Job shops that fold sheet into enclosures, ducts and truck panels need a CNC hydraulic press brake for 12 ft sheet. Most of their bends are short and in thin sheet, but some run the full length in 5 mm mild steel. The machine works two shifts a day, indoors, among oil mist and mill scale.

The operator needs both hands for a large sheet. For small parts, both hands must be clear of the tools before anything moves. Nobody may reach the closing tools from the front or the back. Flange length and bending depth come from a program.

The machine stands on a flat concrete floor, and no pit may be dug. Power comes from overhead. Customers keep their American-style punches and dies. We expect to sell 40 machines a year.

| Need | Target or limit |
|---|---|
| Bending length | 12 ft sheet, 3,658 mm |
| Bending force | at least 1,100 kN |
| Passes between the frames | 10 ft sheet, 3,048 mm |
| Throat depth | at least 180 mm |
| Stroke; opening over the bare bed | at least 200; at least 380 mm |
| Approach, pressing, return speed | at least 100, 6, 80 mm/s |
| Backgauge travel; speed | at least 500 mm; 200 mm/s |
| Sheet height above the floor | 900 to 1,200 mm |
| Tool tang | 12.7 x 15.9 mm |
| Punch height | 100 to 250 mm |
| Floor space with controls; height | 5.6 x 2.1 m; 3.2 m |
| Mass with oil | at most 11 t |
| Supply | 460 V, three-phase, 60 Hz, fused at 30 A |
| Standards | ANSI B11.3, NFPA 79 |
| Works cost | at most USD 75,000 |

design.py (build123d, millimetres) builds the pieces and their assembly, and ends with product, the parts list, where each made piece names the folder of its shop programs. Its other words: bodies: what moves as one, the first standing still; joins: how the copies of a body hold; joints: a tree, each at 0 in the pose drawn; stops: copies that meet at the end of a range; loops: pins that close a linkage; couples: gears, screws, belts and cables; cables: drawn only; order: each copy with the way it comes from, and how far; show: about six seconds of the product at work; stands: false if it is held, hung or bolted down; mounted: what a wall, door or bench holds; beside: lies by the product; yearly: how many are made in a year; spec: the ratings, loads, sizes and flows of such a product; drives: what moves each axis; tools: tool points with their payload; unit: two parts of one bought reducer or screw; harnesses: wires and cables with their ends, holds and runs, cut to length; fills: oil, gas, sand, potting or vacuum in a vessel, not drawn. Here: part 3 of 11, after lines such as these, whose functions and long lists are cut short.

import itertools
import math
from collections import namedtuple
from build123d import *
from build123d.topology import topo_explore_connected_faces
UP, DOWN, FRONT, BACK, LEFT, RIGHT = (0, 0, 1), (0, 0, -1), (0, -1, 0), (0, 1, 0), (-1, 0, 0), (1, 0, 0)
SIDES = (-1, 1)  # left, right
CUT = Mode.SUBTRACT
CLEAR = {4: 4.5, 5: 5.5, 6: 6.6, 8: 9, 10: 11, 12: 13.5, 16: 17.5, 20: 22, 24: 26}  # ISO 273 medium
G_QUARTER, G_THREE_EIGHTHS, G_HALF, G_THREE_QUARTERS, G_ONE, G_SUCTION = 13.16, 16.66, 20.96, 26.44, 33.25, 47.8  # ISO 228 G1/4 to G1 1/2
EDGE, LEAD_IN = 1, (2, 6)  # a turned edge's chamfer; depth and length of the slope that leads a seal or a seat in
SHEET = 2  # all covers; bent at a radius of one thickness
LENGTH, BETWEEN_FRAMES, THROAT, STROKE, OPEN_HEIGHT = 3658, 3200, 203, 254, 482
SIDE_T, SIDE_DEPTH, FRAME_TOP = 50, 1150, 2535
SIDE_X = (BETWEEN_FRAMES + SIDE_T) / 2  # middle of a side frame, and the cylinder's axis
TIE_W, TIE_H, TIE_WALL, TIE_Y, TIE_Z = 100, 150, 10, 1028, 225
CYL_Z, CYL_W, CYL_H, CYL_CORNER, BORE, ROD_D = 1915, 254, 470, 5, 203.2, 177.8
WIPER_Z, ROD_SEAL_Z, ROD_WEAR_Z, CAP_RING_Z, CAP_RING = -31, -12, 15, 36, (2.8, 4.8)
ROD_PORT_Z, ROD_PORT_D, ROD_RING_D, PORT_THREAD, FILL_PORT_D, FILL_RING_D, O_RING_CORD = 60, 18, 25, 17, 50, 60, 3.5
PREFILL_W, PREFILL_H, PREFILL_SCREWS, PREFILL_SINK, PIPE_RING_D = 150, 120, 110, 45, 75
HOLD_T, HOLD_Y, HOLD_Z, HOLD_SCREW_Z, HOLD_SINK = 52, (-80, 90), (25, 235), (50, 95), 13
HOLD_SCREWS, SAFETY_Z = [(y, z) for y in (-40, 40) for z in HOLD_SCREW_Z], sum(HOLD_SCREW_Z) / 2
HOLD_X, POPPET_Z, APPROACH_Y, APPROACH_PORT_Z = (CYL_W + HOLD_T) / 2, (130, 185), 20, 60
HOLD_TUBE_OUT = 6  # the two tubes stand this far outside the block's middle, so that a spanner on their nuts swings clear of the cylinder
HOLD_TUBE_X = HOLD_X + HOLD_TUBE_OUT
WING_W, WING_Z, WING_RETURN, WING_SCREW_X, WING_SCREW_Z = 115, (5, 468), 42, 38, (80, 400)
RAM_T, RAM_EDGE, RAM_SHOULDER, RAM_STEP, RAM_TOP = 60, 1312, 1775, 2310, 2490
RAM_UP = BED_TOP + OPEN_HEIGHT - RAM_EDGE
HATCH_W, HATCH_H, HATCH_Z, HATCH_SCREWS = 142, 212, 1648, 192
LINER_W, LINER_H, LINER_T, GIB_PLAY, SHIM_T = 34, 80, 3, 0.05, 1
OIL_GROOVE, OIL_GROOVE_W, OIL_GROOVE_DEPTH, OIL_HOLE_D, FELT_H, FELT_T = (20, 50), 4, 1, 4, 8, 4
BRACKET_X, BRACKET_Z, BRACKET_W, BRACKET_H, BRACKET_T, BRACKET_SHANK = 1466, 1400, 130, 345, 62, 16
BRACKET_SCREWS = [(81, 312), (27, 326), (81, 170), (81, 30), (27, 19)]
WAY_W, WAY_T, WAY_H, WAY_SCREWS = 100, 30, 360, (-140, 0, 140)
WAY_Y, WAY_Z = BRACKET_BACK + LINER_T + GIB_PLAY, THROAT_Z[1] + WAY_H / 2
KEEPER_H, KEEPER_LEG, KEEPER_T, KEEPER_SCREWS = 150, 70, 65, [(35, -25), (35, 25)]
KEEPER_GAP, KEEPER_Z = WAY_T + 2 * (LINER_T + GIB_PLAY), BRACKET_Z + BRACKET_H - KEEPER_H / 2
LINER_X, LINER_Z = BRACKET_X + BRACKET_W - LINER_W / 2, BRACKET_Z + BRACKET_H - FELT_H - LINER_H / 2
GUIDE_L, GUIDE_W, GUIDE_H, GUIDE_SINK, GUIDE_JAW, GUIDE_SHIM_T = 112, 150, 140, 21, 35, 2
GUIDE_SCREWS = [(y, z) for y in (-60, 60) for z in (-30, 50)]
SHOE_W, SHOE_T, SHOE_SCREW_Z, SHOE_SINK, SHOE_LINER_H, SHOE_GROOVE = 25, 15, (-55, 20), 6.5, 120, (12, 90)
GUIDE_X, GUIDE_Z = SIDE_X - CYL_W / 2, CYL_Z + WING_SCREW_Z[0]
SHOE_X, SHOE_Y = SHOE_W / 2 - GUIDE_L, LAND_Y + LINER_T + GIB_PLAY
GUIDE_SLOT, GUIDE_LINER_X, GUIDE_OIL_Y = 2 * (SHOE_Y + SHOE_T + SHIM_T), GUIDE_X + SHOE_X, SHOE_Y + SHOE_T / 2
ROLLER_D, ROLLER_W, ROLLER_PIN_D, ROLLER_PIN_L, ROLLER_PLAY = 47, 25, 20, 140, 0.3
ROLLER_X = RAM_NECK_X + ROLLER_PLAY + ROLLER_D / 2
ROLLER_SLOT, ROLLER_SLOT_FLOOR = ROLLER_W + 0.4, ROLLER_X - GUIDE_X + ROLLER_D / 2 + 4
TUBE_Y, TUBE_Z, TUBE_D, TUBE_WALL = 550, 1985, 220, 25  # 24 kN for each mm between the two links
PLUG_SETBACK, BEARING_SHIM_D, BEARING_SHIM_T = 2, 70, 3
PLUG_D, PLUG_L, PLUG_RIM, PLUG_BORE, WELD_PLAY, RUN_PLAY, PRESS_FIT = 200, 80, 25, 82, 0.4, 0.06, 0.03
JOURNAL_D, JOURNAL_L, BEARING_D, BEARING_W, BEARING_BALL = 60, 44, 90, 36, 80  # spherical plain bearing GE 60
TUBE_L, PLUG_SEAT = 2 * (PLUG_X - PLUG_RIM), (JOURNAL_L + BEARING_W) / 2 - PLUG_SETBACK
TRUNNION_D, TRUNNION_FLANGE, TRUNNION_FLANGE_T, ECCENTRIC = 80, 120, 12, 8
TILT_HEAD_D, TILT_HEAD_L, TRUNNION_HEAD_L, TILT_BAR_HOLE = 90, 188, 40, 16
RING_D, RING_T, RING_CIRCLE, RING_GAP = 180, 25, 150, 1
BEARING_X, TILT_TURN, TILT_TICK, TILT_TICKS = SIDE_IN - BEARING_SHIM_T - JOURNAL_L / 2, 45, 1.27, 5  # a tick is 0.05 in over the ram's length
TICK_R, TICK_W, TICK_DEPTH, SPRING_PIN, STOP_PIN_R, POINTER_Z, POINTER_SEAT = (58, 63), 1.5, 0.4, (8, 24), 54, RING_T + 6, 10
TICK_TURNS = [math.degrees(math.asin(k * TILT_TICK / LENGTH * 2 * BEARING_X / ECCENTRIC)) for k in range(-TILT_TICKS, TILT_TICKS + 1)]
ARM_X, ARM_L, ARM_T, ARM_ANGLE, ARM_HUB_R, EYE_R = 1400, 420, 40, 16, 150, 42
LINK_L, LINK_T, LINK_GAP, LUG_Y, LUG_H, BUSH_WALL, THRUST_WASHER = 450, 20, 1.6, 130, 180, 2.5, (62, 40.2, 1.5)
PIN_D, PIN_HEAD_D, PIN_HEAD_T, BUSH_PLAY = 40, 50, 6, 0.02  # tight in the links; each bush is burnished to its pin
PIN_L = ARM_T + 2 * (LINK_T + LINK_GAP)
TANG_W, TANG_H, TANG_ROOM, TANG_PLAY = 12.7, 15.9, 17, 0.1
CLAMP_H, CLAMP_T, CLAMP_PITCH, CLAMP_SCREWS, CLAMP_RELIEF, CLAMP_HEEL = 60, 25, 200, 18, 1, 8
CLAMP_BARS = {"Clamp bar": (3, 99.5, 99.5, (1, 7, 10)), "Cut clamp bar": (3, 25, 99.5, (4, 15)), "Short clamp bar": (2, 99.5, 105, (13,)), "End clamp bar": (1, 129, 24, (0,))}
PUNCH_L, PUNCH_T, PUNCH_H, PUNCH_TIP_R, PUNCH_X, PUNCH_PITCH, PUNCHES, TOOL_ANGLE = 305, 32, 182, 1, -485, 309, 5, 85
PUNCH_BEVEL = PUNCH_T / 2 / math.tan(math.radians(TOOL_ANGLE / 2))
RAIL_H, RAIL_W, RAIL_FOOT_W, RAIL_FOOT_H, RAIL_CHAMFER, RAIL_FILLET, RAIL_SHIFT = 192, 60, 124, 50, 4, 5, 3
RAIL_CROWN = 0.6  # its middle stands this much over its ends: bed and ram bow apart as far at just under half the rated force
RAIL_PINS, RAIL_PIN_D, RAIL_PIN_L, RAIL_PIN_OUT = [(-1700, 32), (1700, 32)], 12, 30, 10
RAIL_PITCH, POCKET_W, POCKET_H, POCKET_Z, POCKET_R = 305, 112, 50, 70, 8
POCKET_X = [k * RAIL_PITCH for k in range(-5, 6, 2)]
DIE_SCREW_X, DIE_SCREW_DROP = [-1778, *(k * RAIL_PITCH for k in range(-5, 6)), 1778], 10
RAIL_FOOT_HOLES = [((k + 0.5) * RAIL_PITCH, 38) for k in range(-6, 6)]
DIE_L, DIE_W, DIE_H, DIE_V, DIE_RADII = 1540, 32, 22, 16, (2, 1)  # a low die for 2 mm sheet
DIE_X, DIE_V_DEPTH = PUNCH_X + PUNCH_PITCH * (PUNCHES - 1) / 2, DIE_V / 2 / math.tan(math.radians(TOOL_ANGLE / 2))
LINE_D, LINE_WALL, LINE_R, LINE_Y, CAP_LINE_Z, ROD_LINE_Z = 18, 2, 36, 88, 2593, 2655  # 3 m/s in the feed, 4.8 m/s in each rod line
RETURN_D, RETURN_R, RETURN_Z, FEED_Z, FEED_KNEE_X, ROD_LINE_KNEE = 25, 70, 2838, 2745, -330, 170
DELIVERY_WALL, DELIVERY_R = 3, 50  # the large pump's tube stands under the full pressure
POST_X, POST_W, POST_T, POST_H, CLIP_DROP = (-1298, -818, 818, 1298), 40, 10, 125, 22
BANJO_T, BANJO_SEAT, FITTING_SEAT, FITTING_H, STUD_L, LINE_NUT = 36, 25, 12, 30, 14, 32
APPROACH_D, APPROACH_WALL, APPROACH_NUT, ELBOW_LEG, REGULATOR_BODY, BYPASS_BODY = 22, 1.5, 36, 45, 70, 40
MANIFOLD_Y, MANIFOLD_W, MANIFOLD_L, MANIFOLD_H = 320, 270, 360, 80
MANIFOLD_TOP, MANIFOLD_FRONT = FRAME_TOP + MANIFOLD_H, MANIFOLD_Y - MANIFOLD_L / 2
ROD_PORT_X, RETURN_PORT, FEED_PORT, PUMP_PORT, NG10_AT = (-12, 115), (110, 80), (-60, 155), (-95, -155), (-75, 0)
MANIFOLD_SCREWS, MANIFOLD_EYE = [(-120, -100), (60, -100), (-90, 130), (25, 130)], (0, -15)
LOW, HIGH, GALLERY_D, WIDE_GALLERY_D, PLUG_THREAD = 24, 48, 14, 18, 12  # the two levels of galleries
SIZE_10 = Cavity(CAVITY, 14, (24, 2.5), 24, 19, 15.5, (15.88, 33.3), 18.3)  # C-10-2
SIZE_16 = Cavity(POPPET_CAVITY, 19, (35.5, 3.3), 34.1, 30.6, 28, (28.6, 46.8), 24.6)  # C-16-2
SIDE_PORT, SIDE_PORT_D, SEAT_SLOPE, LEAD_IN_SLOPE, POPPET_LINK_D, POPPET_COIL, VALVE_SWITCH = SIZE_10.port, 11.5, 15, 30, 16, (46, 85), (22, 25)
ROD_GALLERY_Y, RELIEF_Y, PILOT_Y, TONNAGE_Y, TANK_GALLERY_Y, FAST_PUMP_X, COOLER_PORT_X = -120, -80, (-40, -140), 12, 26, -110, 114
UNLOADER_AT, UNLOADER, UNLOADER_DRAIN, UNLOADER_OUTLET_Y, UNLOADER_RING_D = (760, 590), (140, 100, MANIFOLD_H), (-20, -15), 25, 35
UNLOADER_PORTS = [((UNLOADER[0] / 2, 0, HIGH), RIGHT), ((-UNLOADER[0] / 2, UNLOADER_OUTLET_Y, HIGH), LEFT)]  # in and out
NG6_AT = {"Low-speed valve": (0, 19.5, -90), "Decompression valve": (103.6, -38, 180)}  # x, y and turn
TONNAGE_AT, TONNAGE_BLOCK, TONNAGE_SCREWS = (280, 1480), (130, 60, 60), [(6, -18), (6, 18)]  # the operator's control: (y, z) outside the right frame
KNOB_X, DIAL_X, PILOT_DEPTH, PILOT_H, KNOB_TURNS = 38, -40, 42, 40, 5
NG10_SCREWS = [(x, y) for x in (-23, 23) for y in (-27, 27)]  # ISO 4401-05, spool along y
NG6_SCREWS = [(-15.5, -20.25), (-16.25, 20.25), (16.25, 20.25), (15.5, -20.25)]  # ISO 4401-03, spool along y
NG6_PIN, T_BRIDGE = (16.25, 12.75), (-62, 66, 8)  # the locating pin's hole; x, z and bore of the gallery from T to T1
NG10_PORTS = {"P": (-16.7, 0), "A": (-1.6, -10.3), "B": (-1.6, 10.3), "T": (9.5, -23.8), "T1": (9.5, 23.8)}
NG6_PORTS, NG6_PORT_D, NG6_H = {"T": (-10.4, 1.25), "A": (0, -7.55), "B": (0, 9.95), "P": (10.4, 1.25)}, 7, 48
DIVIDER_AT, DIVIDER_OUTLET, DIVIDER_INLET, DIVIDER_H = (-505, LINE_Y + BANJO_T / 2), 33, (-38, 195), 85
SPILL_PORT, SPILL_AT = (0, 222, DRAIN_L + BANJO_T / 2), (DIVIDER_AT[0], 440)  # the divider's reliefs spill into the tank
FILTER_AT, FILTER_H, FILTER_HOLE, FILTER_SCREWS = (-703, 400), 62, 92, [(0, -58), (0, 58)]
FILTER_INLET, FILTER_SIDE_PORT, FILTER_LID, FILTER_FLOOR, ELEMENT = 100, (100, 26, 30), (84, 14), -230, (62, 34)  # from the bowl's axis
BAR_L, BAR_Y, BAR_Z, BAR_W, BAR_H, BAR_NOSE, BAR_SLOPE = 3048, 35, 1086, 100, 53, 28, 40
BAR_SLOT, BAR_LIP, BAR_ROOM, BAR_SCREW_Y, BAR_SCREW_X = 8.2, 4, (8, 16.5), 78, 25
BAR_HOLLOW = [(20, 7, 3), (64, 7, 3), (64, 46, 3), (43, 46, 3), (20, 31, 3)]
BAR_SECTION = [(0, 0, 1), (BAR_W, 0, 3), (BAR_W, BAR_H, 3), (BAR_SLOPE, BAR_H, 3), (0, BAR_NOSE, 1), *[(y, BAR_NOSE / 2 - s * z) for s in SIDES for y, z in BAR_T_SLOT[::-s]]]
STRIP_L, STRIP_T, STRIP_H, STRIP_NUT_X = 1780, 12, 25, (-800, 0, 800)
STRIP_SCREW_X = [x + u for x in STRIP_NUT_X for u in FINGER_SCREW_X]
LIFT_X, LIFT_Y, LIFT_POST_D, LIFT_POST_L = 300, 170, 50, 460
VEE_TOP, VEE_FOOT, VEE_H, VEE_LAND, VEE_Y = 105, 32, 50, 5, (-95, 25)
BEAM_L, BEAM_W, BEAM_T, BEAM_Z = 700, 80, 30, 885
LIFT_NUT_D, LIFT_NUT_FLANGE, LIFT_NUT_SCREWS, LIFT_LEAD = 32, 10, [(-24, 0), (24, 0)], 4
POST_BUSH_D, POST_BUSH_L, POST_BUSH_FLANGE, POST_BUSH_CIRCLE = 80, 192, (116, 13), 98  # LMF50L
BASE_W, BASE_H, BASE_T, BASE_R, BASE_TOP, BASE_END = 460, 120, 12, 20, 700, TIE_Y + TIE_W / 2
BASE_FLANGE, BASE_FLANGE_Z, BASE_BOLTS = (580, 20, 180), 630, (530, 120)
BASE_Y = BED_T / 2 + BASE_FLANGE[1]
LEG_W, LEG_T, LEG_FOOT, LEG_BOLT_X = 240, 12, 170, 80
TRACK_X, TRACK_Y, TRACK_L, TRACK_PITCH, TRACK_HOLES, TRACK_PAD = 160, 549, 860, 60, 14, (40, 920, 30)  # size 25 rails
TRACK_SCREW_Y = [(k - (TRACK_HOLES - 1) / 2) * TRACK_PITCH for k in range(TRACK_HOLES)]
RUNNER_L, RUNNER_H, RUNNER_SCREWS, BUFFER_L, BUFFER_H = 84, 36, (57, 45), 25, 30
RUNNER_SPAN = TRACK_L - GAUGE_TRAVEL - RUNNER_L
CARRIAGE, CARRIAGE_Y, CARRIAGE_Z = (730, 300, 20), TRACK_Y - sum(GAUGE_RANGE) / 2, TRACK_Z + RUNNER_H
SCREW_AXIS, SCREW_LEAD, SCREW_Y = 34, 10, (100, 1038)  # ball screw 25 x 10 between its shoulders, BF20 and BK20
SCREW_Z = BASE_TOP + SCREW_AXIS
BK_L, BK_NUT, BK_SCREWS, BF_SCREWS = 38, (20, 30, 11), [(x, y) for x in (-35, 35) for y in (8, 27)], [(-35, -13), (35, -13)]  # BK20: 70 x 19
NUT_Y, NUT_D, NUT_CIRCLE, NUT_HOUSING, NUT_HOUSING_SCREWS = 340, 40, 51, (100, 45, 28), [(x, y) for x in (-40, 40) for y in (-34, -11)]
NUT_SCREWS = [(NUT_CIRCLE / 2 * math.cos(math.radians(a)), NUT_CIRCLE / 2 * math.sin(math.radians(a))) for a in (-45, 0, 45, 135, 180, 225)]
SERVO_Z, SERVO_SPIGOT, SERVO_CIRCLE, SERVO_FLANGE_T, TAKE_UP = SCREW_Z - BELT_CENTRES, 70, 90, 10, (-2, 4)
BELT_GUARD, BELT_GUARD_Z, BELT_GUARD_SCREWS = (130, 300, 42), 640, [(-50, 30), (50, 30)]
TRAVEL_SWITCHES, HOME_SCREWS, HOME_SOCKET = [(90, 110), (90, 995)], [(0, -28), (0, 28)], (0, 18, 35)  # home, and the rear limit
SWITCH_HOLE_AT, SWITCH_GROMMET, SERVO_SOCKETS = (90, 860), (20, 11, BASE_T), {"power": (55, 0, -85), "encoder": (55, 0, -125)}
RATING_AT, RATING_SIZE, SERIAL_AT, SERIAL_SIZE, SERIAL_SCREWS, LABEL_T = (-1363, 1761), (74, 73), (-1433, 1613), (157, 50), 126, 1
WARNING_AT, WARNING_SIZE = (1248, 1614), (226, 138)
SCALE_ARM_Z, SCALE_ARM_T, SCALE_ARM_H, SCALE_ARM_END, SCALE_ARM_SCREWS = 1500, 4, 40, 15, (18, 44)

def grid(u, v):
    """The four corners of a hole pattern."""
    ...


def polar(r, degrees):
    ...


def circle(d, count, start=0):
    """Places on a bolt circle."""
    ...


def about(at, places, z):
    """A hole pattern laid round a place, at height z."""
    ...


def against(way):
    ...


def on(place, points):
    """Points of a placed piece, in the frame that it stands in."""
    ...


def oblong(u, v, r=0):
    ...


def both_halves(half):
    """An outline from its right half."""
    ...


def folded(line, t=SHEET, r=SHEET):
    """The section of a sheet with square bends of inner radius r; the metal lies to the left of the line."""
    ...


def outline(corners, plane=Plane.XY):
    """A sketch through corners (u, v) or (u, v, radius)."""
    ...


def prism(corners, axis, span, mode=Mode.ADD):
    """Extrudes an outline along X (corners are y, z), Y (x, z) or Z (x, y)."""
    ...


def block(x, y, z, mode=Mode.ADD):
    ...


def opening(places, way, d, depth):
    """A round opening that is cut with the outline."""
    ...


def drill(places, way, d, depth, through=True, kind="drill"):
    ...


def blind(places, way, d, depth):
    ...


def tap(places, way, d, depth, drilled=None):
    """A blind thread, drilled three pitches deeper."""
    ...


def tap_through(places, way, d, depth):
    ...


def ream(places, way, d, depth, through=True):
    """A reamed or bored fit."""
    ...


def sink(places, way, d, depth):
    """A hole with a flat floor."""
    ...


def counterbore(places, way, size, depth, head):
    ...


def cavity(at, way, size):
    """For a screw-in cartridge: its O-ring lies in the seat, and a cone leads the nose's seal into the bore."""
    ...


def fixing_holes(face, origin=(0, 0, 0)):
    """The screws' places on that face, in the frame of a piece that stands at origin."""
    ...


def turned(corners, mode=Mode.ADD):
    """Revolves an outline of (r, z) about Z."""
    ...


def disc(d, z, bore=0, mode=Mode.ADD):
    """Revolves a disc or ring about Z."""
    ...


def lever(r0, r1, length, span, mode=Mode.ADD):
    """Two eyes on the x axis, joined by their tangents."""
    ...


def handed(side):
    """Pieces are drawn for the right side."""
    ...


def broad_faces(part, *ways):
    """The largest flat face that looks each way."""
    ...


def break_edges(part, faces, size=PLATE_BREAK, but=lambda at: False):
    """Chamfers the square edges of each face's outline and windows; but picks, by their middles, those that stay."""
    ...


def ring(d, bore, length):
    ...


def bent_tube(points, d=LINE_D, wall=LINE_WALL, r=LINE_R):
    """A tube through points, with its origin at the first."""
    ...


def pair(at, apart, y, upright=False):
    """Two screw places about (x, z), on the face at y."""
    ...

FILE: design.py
def make_ram_lug():
    reach = LUG_Y - RAM_T / 2
    with BuildPart() as p:
        prism([(-reach, -LUG_H / 2), (EYE_R, -EYE_R + 10, 30), (EYE_R, EYE_R - 10, 30), (-reach, LUG_H / 2)], "X", ARM_T)
        ream([(-ARM_T / 2, 0, 0)], RIGHT, PIN_D + 2 * BUSH_WALL, ARM_T)
    return p.part


def face_plate(size, t, holes=(), d=0):
    """A flat plate on the ram's face."""
    with BuildPart() as p:
        prism(oblong(*size, 3), "Y", (-t, 0))
        if holes:
            drill(holes, FRONT, d, t)
    return p.part


def make_window_plate():
    return face_plate((HATCH_W, HATCH_H), SHEET, pair((0, 0), HATCH_SCREWS, 0, True), CLEAR[6])


def make_serial_plate():
    return face_plate(SERIAL_SIZE, LABEL_T, pair((0, 0), SERIAL_SCREWS, 0), CLEAR[5])


def make_rating_plate():
    return face_plate(RATING_SIZE, LABEL_T)


def make_warning_plate():
    return face_plate(WARNING_SIZE, LABEL_T)


def make_way():
    """Screwed to the frame's jaw; the gibs run on the part that stands inward. It has an oil way at each end, and so fits either side."""
    x, feed = LINER_X - SIDE_X, LINER_Z + RAM_UP + OIL_GROOVE[1] / 2 - WAY_Z
    with BuildPart() as p:
        block((SIDE_T / 2 - WAY_W, SIDE_T / 2), (0, WAY_T), WAY_H)
        counterbore([(0, 0, z) for z in WAY_SCREWS], BACK, 16, WAY_T, 17)
        for s in SIDES:
            tap([(x, WAY_T / 2, s * WAY_H / 2)], (0, 0, -s), 6, 8, WAY_H / 2 - feed + OIL_HOLE_D)
            drill([(x, 0, s * feed)], BACK, OIL_HOLE_D, WAY_T)
    return p.part


def gib_bracket(side):
    with BuildPart() as p:
        block((0, BRACKET_W), (0, BRACKET_T), (0, BRACKET_H))
        counterbore([(x, BRACKET_T, z) for x, z in BRACKET_SCREWS], FRONT, 16, BRACKET_T, 17)
        tap([(x, BRACKET_T, KEEPER_Z - BRACKET_Z + z) for x, z in KEEPER_SCREWS], FRONT, 16, 30)
        if side > 0:
            tap([(x, BRACKET_T, SCALE_ARM_Z - BRACKET_Z) for x in SCALE_ARM_SCREWS], FRONT, 6, 15)
        handed(side)
    return p.part


def make_gib_bracket_left():
    return gib_bracket(-1)


def make_gib_bracket_right():
    return gib_bracket(1)


def make_gib_keeper():
    """y = 0 lies on the bracket, under the shim."""
    with BuildPart() as p:
        prism([(0, SHIM_T), (KEEPER_LEG, SHIM_T), (KEEPER_LEG, KEEPER_GAP), (BRACKET_W, KEEPER_GAP), (BRACKET_W, KEEPER_T), (0, KEEPER_T)], "Z", KEEPER_H)
        drill([(x, SHIM_T, z) for x, z in KEEPER_SCREWS], BACK, CLEAR[16], KEEPER_T - SHIM_T)
    return p.part


def make_gib_shim():
    """Sets the play of the lower gib; a thinner one takes up wear."""
    with BuildPart() as p:
        prism(oblong((0, KEEPER_LEG), KEEPER_H, 2), "Y", (0, SHIM_T))
        opening([(x, 0, z) for x, z in KEEPER_SCREWS], BACK, CLEAR[16], SHIM_T)
    return p.part


def oil_groove(size):
    """The corners of a Z."""
    return sorted(grid(*size), key=lambda at: at[1])


def liner(w, h, groove):
    """It runs on its +y face, in which a groove spreads the oil."""
    path = oil_groove(groove)
    with BuildPart() as p:
        Box(w, LINER_T, h)
        with BuildSketch(Plane.XZ.offset(-LINER_T / 2)):
            for a, b in zip(path, path[1:]):
                SlotCenterPoint((Vector(a) + Vector(b)) / 2, b, OIL_GROOVE_W)
        extrude(amount=OIL_GROOVE_DEPTH, mode=CUT)
        drill([(0, LINER_T / 2, groove[1] / 2)], FRONT, OIL_HOLE_D - 1, LINER_T)
    return p.part


def make_gib_liner():
    return liner(LINER_W, LINER_H, OIL_GROOVE)


def make_guide_liner():
    return liner(SHOE_W, SHOE_LINER_H, SHOE_GROOVE)


def wiper(w):
    with BuildPart() as p:
        block(w, (0, FELT_T), FELT_H)
    return p.part


def make_gib_wiper():
    return wiper(LINER_W)


def make_guide_wiper():
    return wiper(SHOE_W)

def make_guide_block():
    """On the cylinder's inner face, x = 0: the shoes in its jaws take the ram's faces, its roller the ram's edge."""
    with BuildPart() as p:
        block((-GUIDE_L, -GUIDE_SHIM_T), GUIDE_W, GUIDE_H)
        block((-GUIDE_L, GUIDE_JAW - GUIDE_L), GUIDE_SLOT, GUIDE_H, CUT)
        block((-GUIDE_L, ROLLER_SLOT_FLOOR), ROLLER_SLOT, GUIDE_H, CUT)
        ream([(ROLLER_X - GUIDE_X, -GUIDE_W / 2, 0)], BACK, ROLLER_PIN_D - PRESS_FIT, GUIDE_W)
        counterbore([(-GUIDE_L, y, z) for y, z in GUIDE_SCREWS], RIGHT, 12, GUIDE_L - GUIDE_SHIM_T, GUIDE_SINK)
        for s in SIDES:
            tap([(-WING_SCREW_X, s * GUIDE_W / 2, 0)], (0, -s, 0), 6, 12)
            counterbore([(SHOE_X, s * GUIDE_W / 2, z) for z in SHOE_SCREW_Z], (0, -s, 0), 6, (GUIDE_W - GUIDE_SLOT) / 2, SHOE_SINK)
    return p.part


def make_guide_shim():
    """Chosen at assembly: it sets the roller's play on the ram's edge."""
    with BuildPart() as p:
        prism(oblong(GUIDE_W, GUIDE_H, 2), "X", (-GUIDE_SHIM_T, 0))
        opening([(0, y, z) for y, z in GUIDE_SCREWS], LEFT, CLEAR[12], GUIDE_SHIM_T)
    return p.part


def make_guide_shoe():
    """The liner is bonded to y = 0. With its two screws out, it draws out upward while the ram stays in place."""
    feed = SHOE_GROOVE[1] / 2
    with BuildPart() as p:
        block(SHOE_W, (-SHOE_T, 0), GUIDE_H)
        tap([(0, -SHOE_T, z) for z in SHOE_SCREW_Z], BACK, 6, 9.5, 11)
        tap([(0, -SHOE_T / 2, GUIDE_H / 2)], DOWN, 6, 8, GUIDE_H / 2 - feed + OIL_HOLE_D)
        blind([(0, 0, feed)], FRONT, OIL_HOLE_D, SHOE_T / 2)
    return p.part


def make_shoe_shim():
    """Sets the play of an upper gib; a thicker one takes up wear."""
    with BuildPart() as p:
        prism(oblong(SHOE_W, GUIDE_H, 2), "Y", (-SHIM_T, 0))
        opening([(0, 0, z) for z in SHOE_SCREW_Z], FRONT, CLEAR[6], SHIM_T)
    return p.part


# ================================================================ Torque tube
def make_torque_tube():
    with BuildPart() as p:
        disc(TUBE_D, TUBE_L, TUBE_D - 2 * TUBE_WALL)
    return p.part


def plug_profile():
    """Outside, from the end that goes into the tube."""
    spigot = (TUBE_D - WELD_PLAY) / 2 - TUBE_WALL
    return [(spigot - LEAD_IN[0], -PLUG_L), (spigot, LEAD_IN[1] - PLUG_L), (spigot, -PLUG_RIM), (PLUG_D / 2, -PLUG_RIM), (PLUG_D / 2, 0)]


def make_tube_plug():
    """The bearing's outer ring is pressed in against a shoulder."""
    with BuildPart() as p:
        turned([(PLUG_BORE / 2, -PLUG_L), *plug_profile(), (BEARING_D / 2 + EDGE, 0), (PLUG_BORE / 2, (PLUG_BORE - BEARING_D) / 2 - EDGE)])
        ream([(0, 0, 0)], DOWN, BEARING_D - PRESS_FIT, PLUG_SEAT, through=False)
    return p.part


def make_bearing_shim():
    """The tube goes in between the frames with room to spare; these are chosen to fill it."""
    return ring(BEARING_SHIM_D, JOURNAL_D + WELD_PLAY, BEARING_SHIM_T)


def make_torque_arm():
    with BuildPart() as p:
        lever(ARM_HUB_R, EYE_R, ARM_L, ARM_T)
        ream([(0, 0, ARM_T / 2)], DOWN, TUBE_D + WELD_PLAY, ARM_T)
        ream([(ARM_L, 0, ARM_T / 2)], DOWN, PIN_D + 2 * BUSH_WALL, ARM_T)
    return p.part


def make_link():
    with BuildPart() as p:
        lever(EYE_R, EYE_R, LINK_L, LINK_T)
        ream([(x, 0, LINK_T / 2) for x in (0, LINK_L)], DOWN, PIN_D - PRESS_FIT, LINK_T)
    return p.part


def pin_profile():
    """From the head to the lead-in."""
    head, shank, neck = PIN_HEAD_D / 2, PIN_D / 2, -PIN_L / 2
    return [(head - EDGE, neck - PIN_HEAD_T), (head, neck - PIN_HEAD_T + EDGE), (head, neck), (shank, neck), (shank, PIN_L / 2 - 3 * EDGE), (shank - EDGE, PIN_L / 2)]


PIN_RELIEF = (PIN_D - 1, -PIN_L / 2, 3)  # the grinding wheel runs out here


def make_link_pin():
    d, z, width = PIN_RELIEF
    with BuildPart() as p:
        turned([(0, -PIN_L / 2 - PIN_HEAD_T), *pin_profile(), (0, PIN_L / 2)])
        disc(PIN_D, (z, z + width), d, CUT)
        tap([(0, 0, PIN_L / 2)], DOWN, 10, 18)
    return p.part


def make_pin_cap():
    return ring(PIN_HEAD_D, CLEAR[10], PIN_HEAD_T)


def trunnion_profile(head):
    """From the seat in the frame over the flange to the head; z = 0 lies on the frame's outer face."""
    seat, flange, r = (TRUNNION_D - RUN_PLAY) / 2, TRUNNION_FLANGE / 2, TILT_HEAD_D / 2
    return [(seat - EDGE, -SIDE_T), (seat, 3 * EDGE - SIDE_T), (seat, 0), (flange, 0), (flange, TRUNNION_FLANGE_T), (r, TRUNNION_FLANGE_T), (r, head - EDGE), (r - EDGE, head)]


def journal_profile():
    r, tip = (JOURNAL_D + PRESS_FIT) / 2, -SIDE_T - BEARING_SHIM_T - JOURNAL_L - LEAD_IN[1]
    return [(r - LEAD_IN[0], tip), (r, tip + LEAD_IN[1]), (r, -SIDE_T)]


def trunnion(throw, head):
    journal = journal_profile()
    with BuildPart() as p:
        turned([(0, -SIDE_T), *trunnion_profile(head), (0, head)])
        revolve(outline([(0, journal[0][1]), *journal, (0, -SIDE_T)], Plane.XZ.shift_origin((-throw, 0, 0))), Axis((-throw, 0, 0), UP))
        if throw:  # a bar in the cross hole turns it; the pointer stands on the journal's side
            drill([(0, -TILT_HEAD_D / 2, head - 2 * TILT_BAR_HOLE)], BACK, TILT_BAR_HOLE, TILT_HEAD_D)
            blind([(-TILT_HEAD_D / 2, 0, POINTER_Z)], RIGHT, SPRING_PIN[0], POINTER_SEAT)
        else:
            tap([(0, 0, head)], DOWN, 16, 30)  # for a puller
    return p.part


def make_trunnion():
    return trunnion(0, TRUNNION_HEAD_L)


def make_tilt_eccentric():
    return trunnion(ECCENTRIC, TILT_HEAD_L)


TILT_STOPS = [polar(-STOP_PIN_R, s * (TILT_TURN + math.degrees(math.asin(SPRING_PIN[0] / STOP_PIN_R)))) for s in SIDES]
TICK_LINES = [[polar(-r, turn) for r in TICK_R] for turn in TICK_TURNS]


def trunnion_ring(dial):
    """Stands off the frame, so that its screws squeeze the trunnion's flange. The eccentric's has a scale between two stop pins."""
    with BuildPart() as p:
        disc(RING_D, (RING_GAP, RING_T), TILT_HEAD_D + RING_GAP)
        disc(TRUNNION_FLANGE + RING_GAP, (0, TRUNNION_FLANGE_T), mode=CUT)
        drill(about((0, 0), circle(RING_CIRCLE, 4, 45), RING_T), DOWN, CLEAR[12], RING_T - RING_GAP)
        if dial:
            drill(about((0, 0), TILT_STOPS, RING_T), DOWN, SPRING_PIN[0], RING_T - TRUNNION_FLANGE_T)
            with BuildSketch(Plane.XY.offset(RING_T)):
                for a, b in TICK_LINES:
                    SlotCenterPoint((Vector(a) + Vector(b)) / 2, b, TICK_W)
            extrude(amount=-TICK_DEPTH, mode=CUT)
    return p.part


def make_trunnion_ring():
    return trunnion_ring(False)


def make_tilt_ring():
    return trunnion_ring(True)


# ================================================================ Tooling
def clamp_bar(name):
    """The origin is the first screw's, on the back. It bears on the ram with its heel and on the tang with its toe."""
    screws, before, after, _ = CLAMP_BARS[name]
    length = (-before, (screws - 1) * CLAMP_PITCH + after)
    with BuildPart() as p:
        block(length, (-CLAMP_T, 0), CLAMP_H)
        block(length, (-CLAMP_RELIEF, 0), (TANG_ROOM - CLAMP_H / 2, CLAMP_H / 2 - CLAMP_HEEL), CUT)
        drill([(k * CLAMP_PITCH, 0, 0) for k in range(screws)], FRONT, CLEAR[16], CLAMP_T)
    return p.part


def make_clamp_bar():
    return clamp_bar("Clamp bar")


def make_cut_clamp_bar():
    return clamp_bar("Cut clamp bar")


def make_short_clamp_bar():
    return clamp_bar("Short clamp bar")


def make_end_clamp_bar():
    return clamp_bar("End clamp bar")


def make_punch():
    with BuildPart() as p:
        prism(both_halves([(0, -PUNCH_H, PUNCH_TIP_R), (PUNCH_T / 2, PUNCH_BEVEL - PUNCH_H), (PUNCH_T / 2, 0), (TANG_W / 2, 0), (TANG_W / 2, TANG_H)]), "X", PUNCH_L)
    return p.part


def make_die():
    with BuildPart() as p:
        prism(both_halves([(TANG_W / 2, -TANG_H), (TANG_W / 2, 0), (DIE_W / 2, 0), (DIE_W / 2, DIE_H), (DIE_V / 2, DIE_H, DIE_RADII[0]), (0, DIE_H - DIE_V_DEPTH, DIE_RADII[1])]), "X", DIE_L)
    return p.part


def crown_line():
    """The die rail's top from end to end, as an arc in (x, z)."""
    return ThreePointArc((-LENGTH / 2, RAIL_H - RAIL_CROWN), (0, RAIL_H), (LENGTH / 2, RAIL_H - RAIL_CROWN))


def make_die_rail():
    """The filler block: a crowned top with a slot for a US die tang, and arched pockets for the nuts that hold it down."""
    foot, web, slot = RAIL_FOOT_W / 2, RAIL_W / 2, TANG_W / 2
    with BuildPart() as p:
        prism(both_halves([(foot - RAIL_CHAMFER, 0), (foot, RAIL_CHAMFER), (foot, RAIL_FOOT_H), (web, RAIL_FOOT_H, RAIL_FILLET), (web, RAIL_H)]), "X", LENGTH)
        block(LENGTH, (-slot - TANG_PLAY, slot), (RAIL_H - TANG_ROOM, RAIL_H), CUT)
        with BuildSketch(Plane.XZ):
            with BuildLine():
                crown = crown_line()
                Polyline(crown @ 1, (LENGTH / 2, RAIL_H + 1), (-LENGTH / 2, RAIL_H + 1), crown @ 0)
            make_face()
        extrude(amount=web, both=True, mode=CUT)
        with BuildSketch(Plane.XZ):
            for x in POCKET_X:
                with BuildLine():
                    arch = ThreePointArc((x - POCKET_W / 2, POCKET_Z), (x, POCKET_Z + POCKET_H), (x + POCKET_W / 2, POCKET_Z))
                    Line(arch @ 1, arch @ 0)
                make_face()
            fillet(vertices(), POCKET_R)
        extrude(amount=web, both=True, mode=CUT)
        drill([(x, 0, 0) for x in POCKET_X], UP, 20 + 2 * RAIL_SHIFT, POCKET_Z)  # the rail shifts round its M20 bolts to be centred
        ream(about((0, 0), RAIL_PINS, 0), UP, RAIL_PIN_D - PRESS_FIT, RAIL_PIN_L - RAIL_PIN_OUT, through=False)
        tap_through([(x, -web, RAIL_H - DIE_SCREW_DROP) for x in DIE_SCREW_X], BACK, 10, web - slot)
        tap([(x, -foot, z) for x, z in RAIL_FOOT_HOLES], BACK, 10, 20)
        flanks = [f for f in p.faces().filter_by(Plane.XZ) if round(abs(f.center().Y)) in (web, foot)]
        break_edges(p.part, broad_faces(p.part, LEFT, RIGHT) + flanks)
    return p.part


# ================================================================ Hydraulics
def ng6_place(name):
    x, y, turn = NG6_AT[name]
    return Pos(x, y, MANIFOLD_H) * Rot(0, 0, turn)


def ng6_port(name, port):
    return on(ng6_place(name), [NG6_PORTS[port]])[0]


def ng10_port(port):
    return about(NG10_AT, [NG10_PORTS[port]], MANIFOLD_H)[0]


def drilling(face, x, y, z):
    """From a face of the manifold to a point in it: the mouth, the way that the face looks, and the length."""
    reach = abs(face[0]) * MANIFOLD_W / 2 + abs(face[1]) * MANIFOLD_L / 2 + face[2] * MANIFOLD_H
    length = reach - Vector(face).dot(Vector(x, y, z))
    return tuple(Vector(x, y, z) + Vector(face) * length), face, length


# Small pump, 28 l/min > P. Large pump, 60 l/min > unloading valve > tank; only for the return, and only under 60 bar, > its check > delivery tube > P.
# Relief valve: P > T. Directional valve at rest: P > T. T > cooler > filter, and what that can't pass at 3 bar > bypass check > return tube > filter.
# Down: P > B > flow divider > cap ends; the gauge reads B. Tonnage valve: B > T. The low-speed valve bleeds B > T for the last millimetre.
# The decompression valve is open, B > T, unless its coil is on: it or the directional valve alone stops the pressing, and each has a position switch.
# The tonnage valve opens when its vent does: vent hose > tonnage block with its gauge > pilot valve, which the operator sets > drain hose > tank.
# At rest each rod end is shut in by the valves of its holding block, with no tube between them.
# Approach: the ram sinks by its weight; rod end > both approach valves, one after the other > flow regulator > approach tube > the prefill valve's tank side.
# Pressing: the approach valves are shut; rod end > counterbalance valve > rod tube > A > T.
# Should a counterbalance valve stick, the piston would raise the rod end to 4.3 times the pressure: the safety valve beside it opens at 120 bar.
# Up: P > A > rod tubes > the counterbalance valves' free flow > rod ends, and A pilots the prefill valves open.
FLANK_X, DECOMPRESSION_P = MANIFOLD_W / 2 - SIDE_PORT, ng6_port("Decompression valve", "P")
CARTRIDGES = [("Relief valve", drilling(RIGHT, PUMP_PORT[0], RELIEF_Y, LOW)), ("Tonnage valve", drilling(RIGHT, ng10_port("B")[0], TONNAGE_Y, LOW))]
PORTS = {
    "small pump": (G_HALF, drilling(UP, *PUMP_PORT, LOW)),
    "large pump": (G_ONE, drilling(BACK, FAST_PUMP_X, 0, HIGH)),
    "feed": (G_HALF, drilling(UP, *FEED_PORT, LOW)),
    "gauge": (G_THREE_EIGHTHS, drilling(BACK, FEED_PORT[0], TONNAGE_Y, LOW)),
    "left rod": (G_HALF, drilling(FRONT, ROD_PORT_X[0], ROD_GALLERY_Y, LOW)),
    "right rod": (G_HALF, drilling(FRONT, ROD_PORT_X[1], ROD_GALLERY_Y, LOW)),
    "left pilot": (G_QUARTER, drilling(LEFT, ng10_port("A")[0], PILOT_Y[0], HIGH)),
    "right pilot": (G_QUARTER, drilling(RIGHT, ROD_PORT_X[1], PILOT_Y[1], LOW)),
    "cooler": (G_HALF, drilling(BACK, COOLER_PORT_X, RELIEF_Y, HIGH)),
    "return": (G_ONE, drilling(UP, *RETURN_PORT, HIGH)),
}
PLUGGED = [
    (G_THREE_EIGHTHS, drilling(FRONT, PUMP_PORT[0], 0, LOW)),  # P
    (G_HALF, drilling(LEFT, PUMP_PORT[0], 0, HIGH)),  # the large pump to P
    (G_HALF, drilling(FRONT, *ng10_port("A")[:2], HIGH)),  # A
    (G_HALF, drilling(RIGHT, ng10_port("A")[0], ROD_GALLERY_Y, HIGH)),  # from A across the block
    *[(G_THREE_EIGHTHS, drilling(UP, x, ROD_GALLERY_Y, LOW)) for x in ROD_PORT_X],  # and down to the rod ports
    (G_QUARTER, drilling(BACK, *DECOMPRESSION_P[:2], LOW)),  # B to the decompression valve
    (G_THREE_EIGHTHS, drilling(RIGHT, ng10_port("T1")[0], TANK_GALLERY_Y, HIGH)),  # T
    *[(G_QUARTER, drilling(UP, FLANK_X, y, LOW)) for y in (RELIEF_Y, TONNAGE_Y)],  # relief and tonnage valve to T
]
WIDE_PORTS = {G_HALF: (PORT_THREAD, GALLERY_D), G_THREE_QUARTERS: (PORT_THREAD, WIDE_GALLERY_D), G_ONE: (19, WIDE_GALLERY_D)}  # length of thread, and bore of the gallery behind it
BRIDGE = drilling(FRONT, T_BRIDGE[0], ng10_port("T1")[1], T_BRIDGE[1])


def line_port(at, way, size, length):
    """A thread for a fitting, and the gallery behind it."""
    if size in WIDE_PORTS:
        threaded, gallery = WIDE_PORTS[size]
        tap([at], way, size, threaded)
        blind([at], way, gallery, length)
    else:
        tap([at], way, size, PLUG_THREAD, length)


def make_manifold():
    top = MANIFOLD_H
    with BuildPart() as p:
        block(MANIFOLD_W, MANIFOLD_L, (0, top))
        counterbore(about((0, 0), MANIFOLD_SCREWS, top), DOWN, 10, top, 11)
        tap([(*MANIFOLD_EYE, top)], DOWN, 12, 22)  # for an eye bolt
        for _, (at, face, length) in CARTRIDGES:
            cavity(at, against(face), SIZE_10)
            blind([at], against(face), GALLERY_D, length)
        for size, (at, face, length) in PORTS.values():
            line_port(at, against(face), size, length)
        for size, (at, face, length) in PLUGGED:
            tap([at], against(face), size, PLUG_THREAD, length)
        tap(about(NG10_AT, NG10_SCREWS, top), DOWN, 6, 12)
        for port, level in (("P", LOW), ("B", LOW), ("A", HIGH), ("T", T_BRIDGE[1]), ("T1", HIGH)):
            blind([ng10_port(port)], DOWN, 11, top - level)
        at, _, length = BRIDGE
        tap([at], BACK, G_QUARTER, PLUG_THREAD)
        blind([at], BACK, T_BRIDGE[2], length)
        for name in NG6_AT:  # each lies between B, on the low level, and T
            tap(on(ng6_place(name), NG6_SCREWS), DOWN, 5, 10)
            blind(on(ng6_place(name), [NG6_PIN]), DOWN, 4, 4)
            blind([ng6_port(name, "P")], DOWN, NG6_PORT_D, top - LOW)
            blind([ng6_port(name, "T")], DOWN, NG6_PORT_D, top - HIGH)
        break_edges(p.part, broad_faces(p.part, UP, DOWN))
    return p.part


POPPETS = [(HOLD_X, HOLD_Y[1], z) for z in POPPET_Z]
ROD_LINE_Y = HOLD_Y[0] + SIDE_PORT
HOLD_CARTRIDGES = {"Counterbalance valve": (HOLD_X, HOLD_Y[0], POPPET_Z[0]), "Safety valve": (HOLD_X, HOLD_Y[0], SAFETY_Z)}
ROD_LINE_PORT, APPROACH_PORT = ((HOLD_TUBE_X, y, HOLD_Z[1]) for y in (ROD_LINE_Y, APPROACH_Y))
# each plugged drilling: thread, mouth, the way that its face looks, bore and length
HOLD_PLUGGED = [
    (G_HALF, (HOLD_X, 0, HOLD_Z[0]), DOWN, WIDE_GALLERY_D, POPPET_Z[0] - HOLD_Z[0]),  # the rod port to the noses of the safety, counterbalance and first approach valve
    (G_HALF, (HOLD_X, HOLD_Y[1] - SIZE_16.port, HOLD_Z[1]), UP, POPPET_LINK_D, HOLD_Z[1] - POPPET_Z[0]),  # the first approach valve's side to the second's
    (G_QUARTER, (HOLD_X, ROD_LINE_Y, HOLD_Z[0]), DOWN, SIDE_PORT_D, POPPET_Z[0] - HOLD_Z[0]),  # the safety valve's side to the counterbalance valve's, and so to the rod tube
]


def holding_block(side):
    """Screwed onto the rod port, in the cylinder's coordinates. Its two approach valves lie in series: either alone holds the ram."""
    face = CYL_W / 2
    with BuildPart() as p:
        block((face, face + HOLD_T), HOLD_Y, HOLD_Z)
        counterbore([(face + HOLD_T, y, z) for y, z in HOLD_SCREWS], LEFT, 10, HOLD_T, HOLD_SINK)
        blind([(face, 0, ROD_PORT_Z)], RIGHT, ROD_PORT_D, HOLD_T / 2)
        sink([(face, 0, ROD_PORT_Z)], RIGHT, ROD_RING_D + 2 * O_RING_CORD, CAP_RING[0])
        for at, y in zip(POPPETS, (0, APPROACH_Y)):
            cavity(at, FRONT, SIZE_16)
            blind([at], FRONT, WIDE_GALLERY_D, HOLD_Y[1] - y + HOLD_TUBE_OUT)
        for at in HOLD_CARTRIDGES.values():
            cavity(at, BACK, SIZE_10)
            blind([at], BACK, GALLERY_D, -HOLD_Y[0])
        tap([ROD_LINE_PORT], DOWN, G_HALF, PORT_THREAD)
        blind([ROD_LINE_PORT], DOWN, SIDE_PORT_D, HOLD_Z[1] - POPPET_Z[0])
        line_port(APPROACH_PORT, DOWN, G_THREE_QUARTERS, HOLD_Z[1] - POPPET_Z[1] + HOLD_TUBE_OUT)
        for size, at, looks, bore, length in HOLD_PLUGGED:
            tap([at], against(looks), size, PLUG_THREAD)
            blind([at], against(looks), bore, length)
        handed(side)
    return p.part


def make_holding_block_left():
    return holding_block(-1)


def make_holding_block_right():
    return holding_block(1)


VENT_PORT, DRAIN_PORT = ((x, TONNAGE_BLOCK[1] / 2, TONNAGE_BLOCK[2] - depth) for x, depth in ((DIAL_X, PILOT_DEPTH), (KNOB_X, SIDE_PORT)))


def make_tonnage_block():
    """Its back on z = 0, y up. The vent's oil passes the gauge to the pilot valve's nose, and leaves from its side."""
    length, w, t = TONNAGE_BLOCK
    with BuildPart() as p:
        block(length, w, (0, t))
        counterbore(about((0, 0), TONNAGE_SCREWS, t), DOWN, 8, t, 13)
        cavity((KNOB_X, 0, t), DOWN, SIZE_10)
        blind([(KNOB_X, 0, t)], DOWN, GALLERY_D, PILOT_DEPTH)
        tap([(DIAL_X, 0, t)], DOWN, G_THREE_EIGHTHS, PLUG_THREAD, PILOT_DEPTH)
        tap([VENT_PORT, DRAIN_PORT], FRONT, G_QUARTER, PLUG_THREAD, w / 2)
        tap([(-length / 2, 0, t - PILOT_DEPTH)], RIGHT, G_QUARTER, PLUG_THREAD, length / 2 + KNOB_X)
    return p.part


def rod_line(side):
    """From the manifold along the posts and down outside the cylinder to its holding block."""
    x, y, drop = ROD_PORT_X[side > 0], MANIFOLD_FRONT - BANJO_T / 2, side * (SIDE_X + HOLD_TUBE_X)
    return [(x, y, FRAME_TOP + LOW + BANJO_SEAT), (x, y, ROD_LINE_Z), (x + side * ROD_LINE_KNEE, LINE_Y, ROD_LINE_Z),
            (drop - side * ROD_LINE_KNEE, LINE_Y, ROD_LINE_Z), (drop, ROD_LINE_Y, ROD_LINE_Z), (drop, ROD_LINE_Y, CYL_Z + HOLD_Z[1] + FITTING_SEAT)]


def cap_line(side):
    """From the flow divider to the prefill valve on top of the cylinder."""
    return [(DIVIDER_AT[0] + side * (DIVIDER_OUTLET + BANJO_SEAT), LINE_Y, CAP_LINE_Z), (side * (SIDE_X - LINE_Y), LINE_Y, CAP_LINE_Z),
            (side * SIDE_X, 0, CAP_LINE_Z), (side * SIDE_X, 0, CYL_Z + CYL_H + PREFILL_H + FITTING_SEAT)]


FEED_FROM, RETURN_FROM = [(x, MANIFOLD_Y + y) for x, y in (FEED_PORT, RETURN_PORT)]
FEED_TO, RETURN_TO = (DIVIDER_AT[0] + DIVIDER_INLET[0], DIVIDER_AT[1] + DIVIDER_INLET[1]), (FILTER_AT[0] + FILTER_INLET, FILTER_AT[1])
FEED_LINE = [(*FEED_FROM, MANIFOLD_TOP + FITTING_SEAT), (*FEED_FROM, FEED_Z), (FEED_KNEE_X, FEED_FROM[1], FEED_Z), (*FEED_TO, FEED_Z), (*FEED_TO, FRAME_TOP + DIVIDER_H + FITTING_SEAT)]
RETURN_LINE = [(*RETURN_FROM, MANIFOLD_TOP + BYPASS_BODY + FITTING_SEAT), (*RETURN_FROM, RETURN_Z), (*RETURN_TO, RETURN_Z), (*RETURN_TO, FRAME_TOP + FILTER_H + FITTING_SEAT)]
UNLOADER_PLACE = Pos(*UNLOADER_AT, FRAME_TOP)
DELIVERY_FROM, = on(UNLOADER_PLACE * Pos(-FITTING_SEAT, 0), [UNLOADER_PORTS[1][0]])
DELIVERY_TO, = on(Pos(0, MANIFOLD_Y + FITTING_SEAT, FRAME_TOP), [PORTS["large pump"][1][0]])
DELIVERY_LINE = [DELIVERY_FROM, (DELIVERY_TO[0], *DELIVERY_FROM[1:]), DELIVERY_TO]
APPROACH_TUBE_Z = (HOLD_Z[1] + REGULATOR_BODY + FITTING_SEAT, CYL_H + APPROACH_PORT_Z - ELBOW_LEG + FITTING_H - FITTING_SEAT)
SPILL_FROM, = on(Pos(*DIVIDER_AT, FRAME_TOP), [SPILL_PORT])


def make_rod_tube_left():
    return bent_tube(rod_line(-1))


def make_rod_tube_right():
    return bent_tube(rod_line(1))


def make_cap_tube_left():
    return bent_tube(cap_line(-1))


def make_cap_tube_right():
    return bent_tube(cap_line(1))


def make_feed_tube():
    return bent_tube(FEED_LINE)


def make_return_tube():
    return bent_tube(RETURN_LINE, RETURN_D, LINE_WALL, RETURN_R)


def make_delivery_tube():
    return bent_tube(DELIVERY_LINE, RETURN_D, DELIVERY_WALL, DELIVERY_R)


def make_approach_tube():
    return ring(APPROACH_D, APPROACH_D - 2 * APPROACH_WALL, APPROACH_TUBE_Z[1] - APPROACH_TUBE_Z[0])


def make_spill_tube():
    return ring(LINE_D, LINE_D - 2 * LINE_WALL, SPILL_AT[1] - BANJO_SEAT - SPILL_FROM[1] - FITTING_SEAT)


def make_tube_post():
    with BuildPart() as p:
        block(POST_W, (-POST_T, 0), (0, POST_H))
        tap_through([(0, 0, z - CLIP_DROP - FRAME_TOP) for z in (CAP_LINE_Z, ROD_LINE_Z)], FRONT, 6, POST_T)
    return p.part

# ================================================================ Backgauge
def make_gauge_base():
    half = BASE_W / 2
    with BuildPart() as p:
        prism(folded([(half, -BASE_H), (half, 0), (-half, 0), (-half, -BASE_H)], BASE_T, BASE_R), "Y", (BASE_Y, BASE_END))
        tap_through(about((0, SCREW_Y[0]), BF_SCREWS, 0) + about((0, SCREW_Y[1]), BK_SCREWS, 0), DOWN, 8, BASE_T)
        for at in TRAVEL_SWITCHES:
            tap_through(about(at, HOME_SCREWS, 0), DOWN, 6, BASE_T)
        tap_through(fixing_holes("gauge base", (0, 0, BASE_TOP)), DOWN, 6, BASE_T)
        drill([(*SWITCH_HOLE_AT, 0)], DOWN, SWITCH_GROMMET[0], BASE_T)
        break_edges(p.part, p.faces().group_by(Axis.Z)[0])
    return p.part


def make_gauge_flange():
    with BuildPart() as p:
        prism(oblong(BASE_FLANGE[0], BASE_FLANGE[2], 10), "Y", (0, BASE_FLANGE[1]))
        drill([(x, 0, z) for x, z in grid(*BASE_BOLTS)], BACK, CLEAR[16], BASE_FLANGE[1])
        break_edges(p.part, broad_faces(p.part, FRONT, BACK))
    return p.part


# the servo slides in these to tension the belt: middle (x, z), width and depth for its spigot, its pulley and its screws
SERVO_SLOTS = [((x, z + sum(TAKE_UP) / 2), w, depth) for places, w, depth in (([(0, 0)], SERVO_SPIGOT + 0.2, 3.5), ([(0, 0)], 46, LEG_T), (circle(SERVO_CIRCLE, 4, 45), CLEAR[6], LEG_T))
               for x, z in places]


def make_gauge_leg():
    """Closes the base, carries the servo (frame 80) at the origin, and is bolted to the back of the cross tie."""
    top, foot = BASE_TOP - SERVO_Z, LEG_FOOT - SERVO_Z
    with BuildPart() as p:
        prism(both_halves([(LEG_W / 2, foot, 10), (BASE_W / 2, top - BASE_H), (BASE_W / 2, top)]), "Y", (0, LEG_T))
        for at, w, depth in SERVO_SLOTS:
            with BuildSketch(Plane.XZ):
                with Locations(at):
                    SlotCenterToCenter(TAKE_UP[1] - TAKE_UP[0], w, rotation=90)
            extrude(amount=-depth, mode=CUT)
        tap_through([(x, 0, BELT_GUARD_Z - SERVO_Z + z) for x, z in BELT_GUARD_SCREWS], BACK, 5, LEG_T)
        drill([(s * LEG_BOLT_X, 0, TIE_Z - SERVO_Z) for s in SIDES], BACK, CLEAR[10], LEG_T)
        tap_through(fixing_holes("gauge leg", (0, BASE_END, SERVO_Z)), BACK, 6, LEG_T)
        break_edges(p.part, broad_faces(p.part, FRONT, BACK), but=lambda at: at.length < SERVO_CIRCLE)  # the servo covers its slots
    return p.part


def make_rail_pad():
    with BuildPart() as p:
        block(*TRACK_PAD[:2], (-TRACK_PAD[2], 0))
        tap([(0, y, 0) for y in TRACK_SCREW_Y], DOWN, 6, 15)
        tap([(0, s * (TRACK_L + BUFFER_L) / 2, 0) for s in SIDES], DOWN, 8, 15)
    return p.part


def make_carriage():
    t, lift = CARRIAGE[2], LIFT_Y - CARRIAGE_Y
    with BuildPart() as p:
        prism(oblong(*CARRIAGE[:2], 20), "Z", (0, t))
        for at in grid(2 * TRACK_X, RUNNER_SPAN):
            drill(about(at, grid(*RUNNER_SCREWS), 0), UP, CLEAR[8], t)
        drill(about((0, NUT_Y - CARRIAGE_Y), NUT_HOUSING_SCREWS, 0), UP, CLEAR[8], t)
        ream([(0, lift, 0)], UP, 16, t)
        for s in SIDES:
            ream([(s * LIFT_X, lift, 0)], UP, POST_BUSH_D, t)
            tap_through(about((s * LIFT_X, lift), circle(POST_BUSH_CIRCLE, 4, 45), 0), UP, 8, t)
    return p.part


def make_nut_housing():
    """For a size 25 ball nut; the origin lies on the screw's axis, on the flange's seat."""
    w, length, below = NUT_HOUSING
    with BuildPart() as p:
        block(w, (-length, 0), (-below, CARRIAGE_Z - SCREW_Z))
        ream([(0, 0, 0)], FRONT, NUT_D, length)
        tap([(x, 0, z) for x, z in NUT_SCREWS], FRONT, 6, 14)
        tap(about((0, 0), NUT_HOUSING_SCREWS, CARRIAGE_Z - SCREW_Z), DOWN, 8, 15)
    return p.part


def make_lift_post():
    with BuildPart() as p:
        disc(LIFT_POST_D, (-LIFT_POST_L, 0))
        tap([(0, 0, 0)], DOWN, 12, 26)
    return p.part


def make_lift_beam():
    with BuildPart() as p:
        block(BEAM_L, BEAM_W, (0, BEAM_T))
        ream([(s * LIFT_X, 0, BEAM_T) for s in SIDES], DOWN, LIFT_POST_D + 0.04, BEAM_T)
        tap_through([(s * LIFT_X, BEAM_W / 2, BEAM_T / 2) for s in SIDES], FRONT, 8, BEAM_W / 4)
        ream([(0, 0, BEAM_T)], DOWN, LIFT_NUT_D, BEAM_T)
        tap(about((0, 0), LIFT_NUT_SCREWS, BEAM_T), DOWN, 6, 14)
    return p.part


def make_bar_bracket():
    with BuildPart() as p:
        prism(both_halves([(VEE_FOOT / 2, -VEE_H), (VEE_TOP / 2, -VEE_LAND), (VEE_TOP / 2, 0)]), "Y", VEE_Y)
        counterbore([(0, 0, 0)], DOWN, 12, VEE_H, 28)
        tap([(s * BAR_SCREW_X, BAR_Y + BAR_SCREW_Y - LIFT_Y, 0) for s in SIDES], DOWN, 8, 19)
    return p.part


def make_gauge_bar():
    """An extrusion with a T-slot in its nose; the origin lies on its lower front edge."""
    with BuildPart() as p:
        prism(BAR_SECTION, "X", BAR_L)
        prism(BAR_HOLLOW, "X", BAR_L, CUT)
        counterbore([(a * LIFT_X + b * BAR_SCREW_X, BAR_SCREW_Y, BAR_H) for a in SIDES for b in SIDES], DOWN, 8, BAR_H, 9)
    return p.part


def make_gauge_strip():
    with BuildPart() as p:
        block(STRIP_L, (-STRIP_T, 0), STRIP_H)
        counterbore([(x, -STRIP_T, 0) for x in STRIP_SCREW_X], BACK, 6, STRIP_T, STRIP_T - 5)
    return p.part
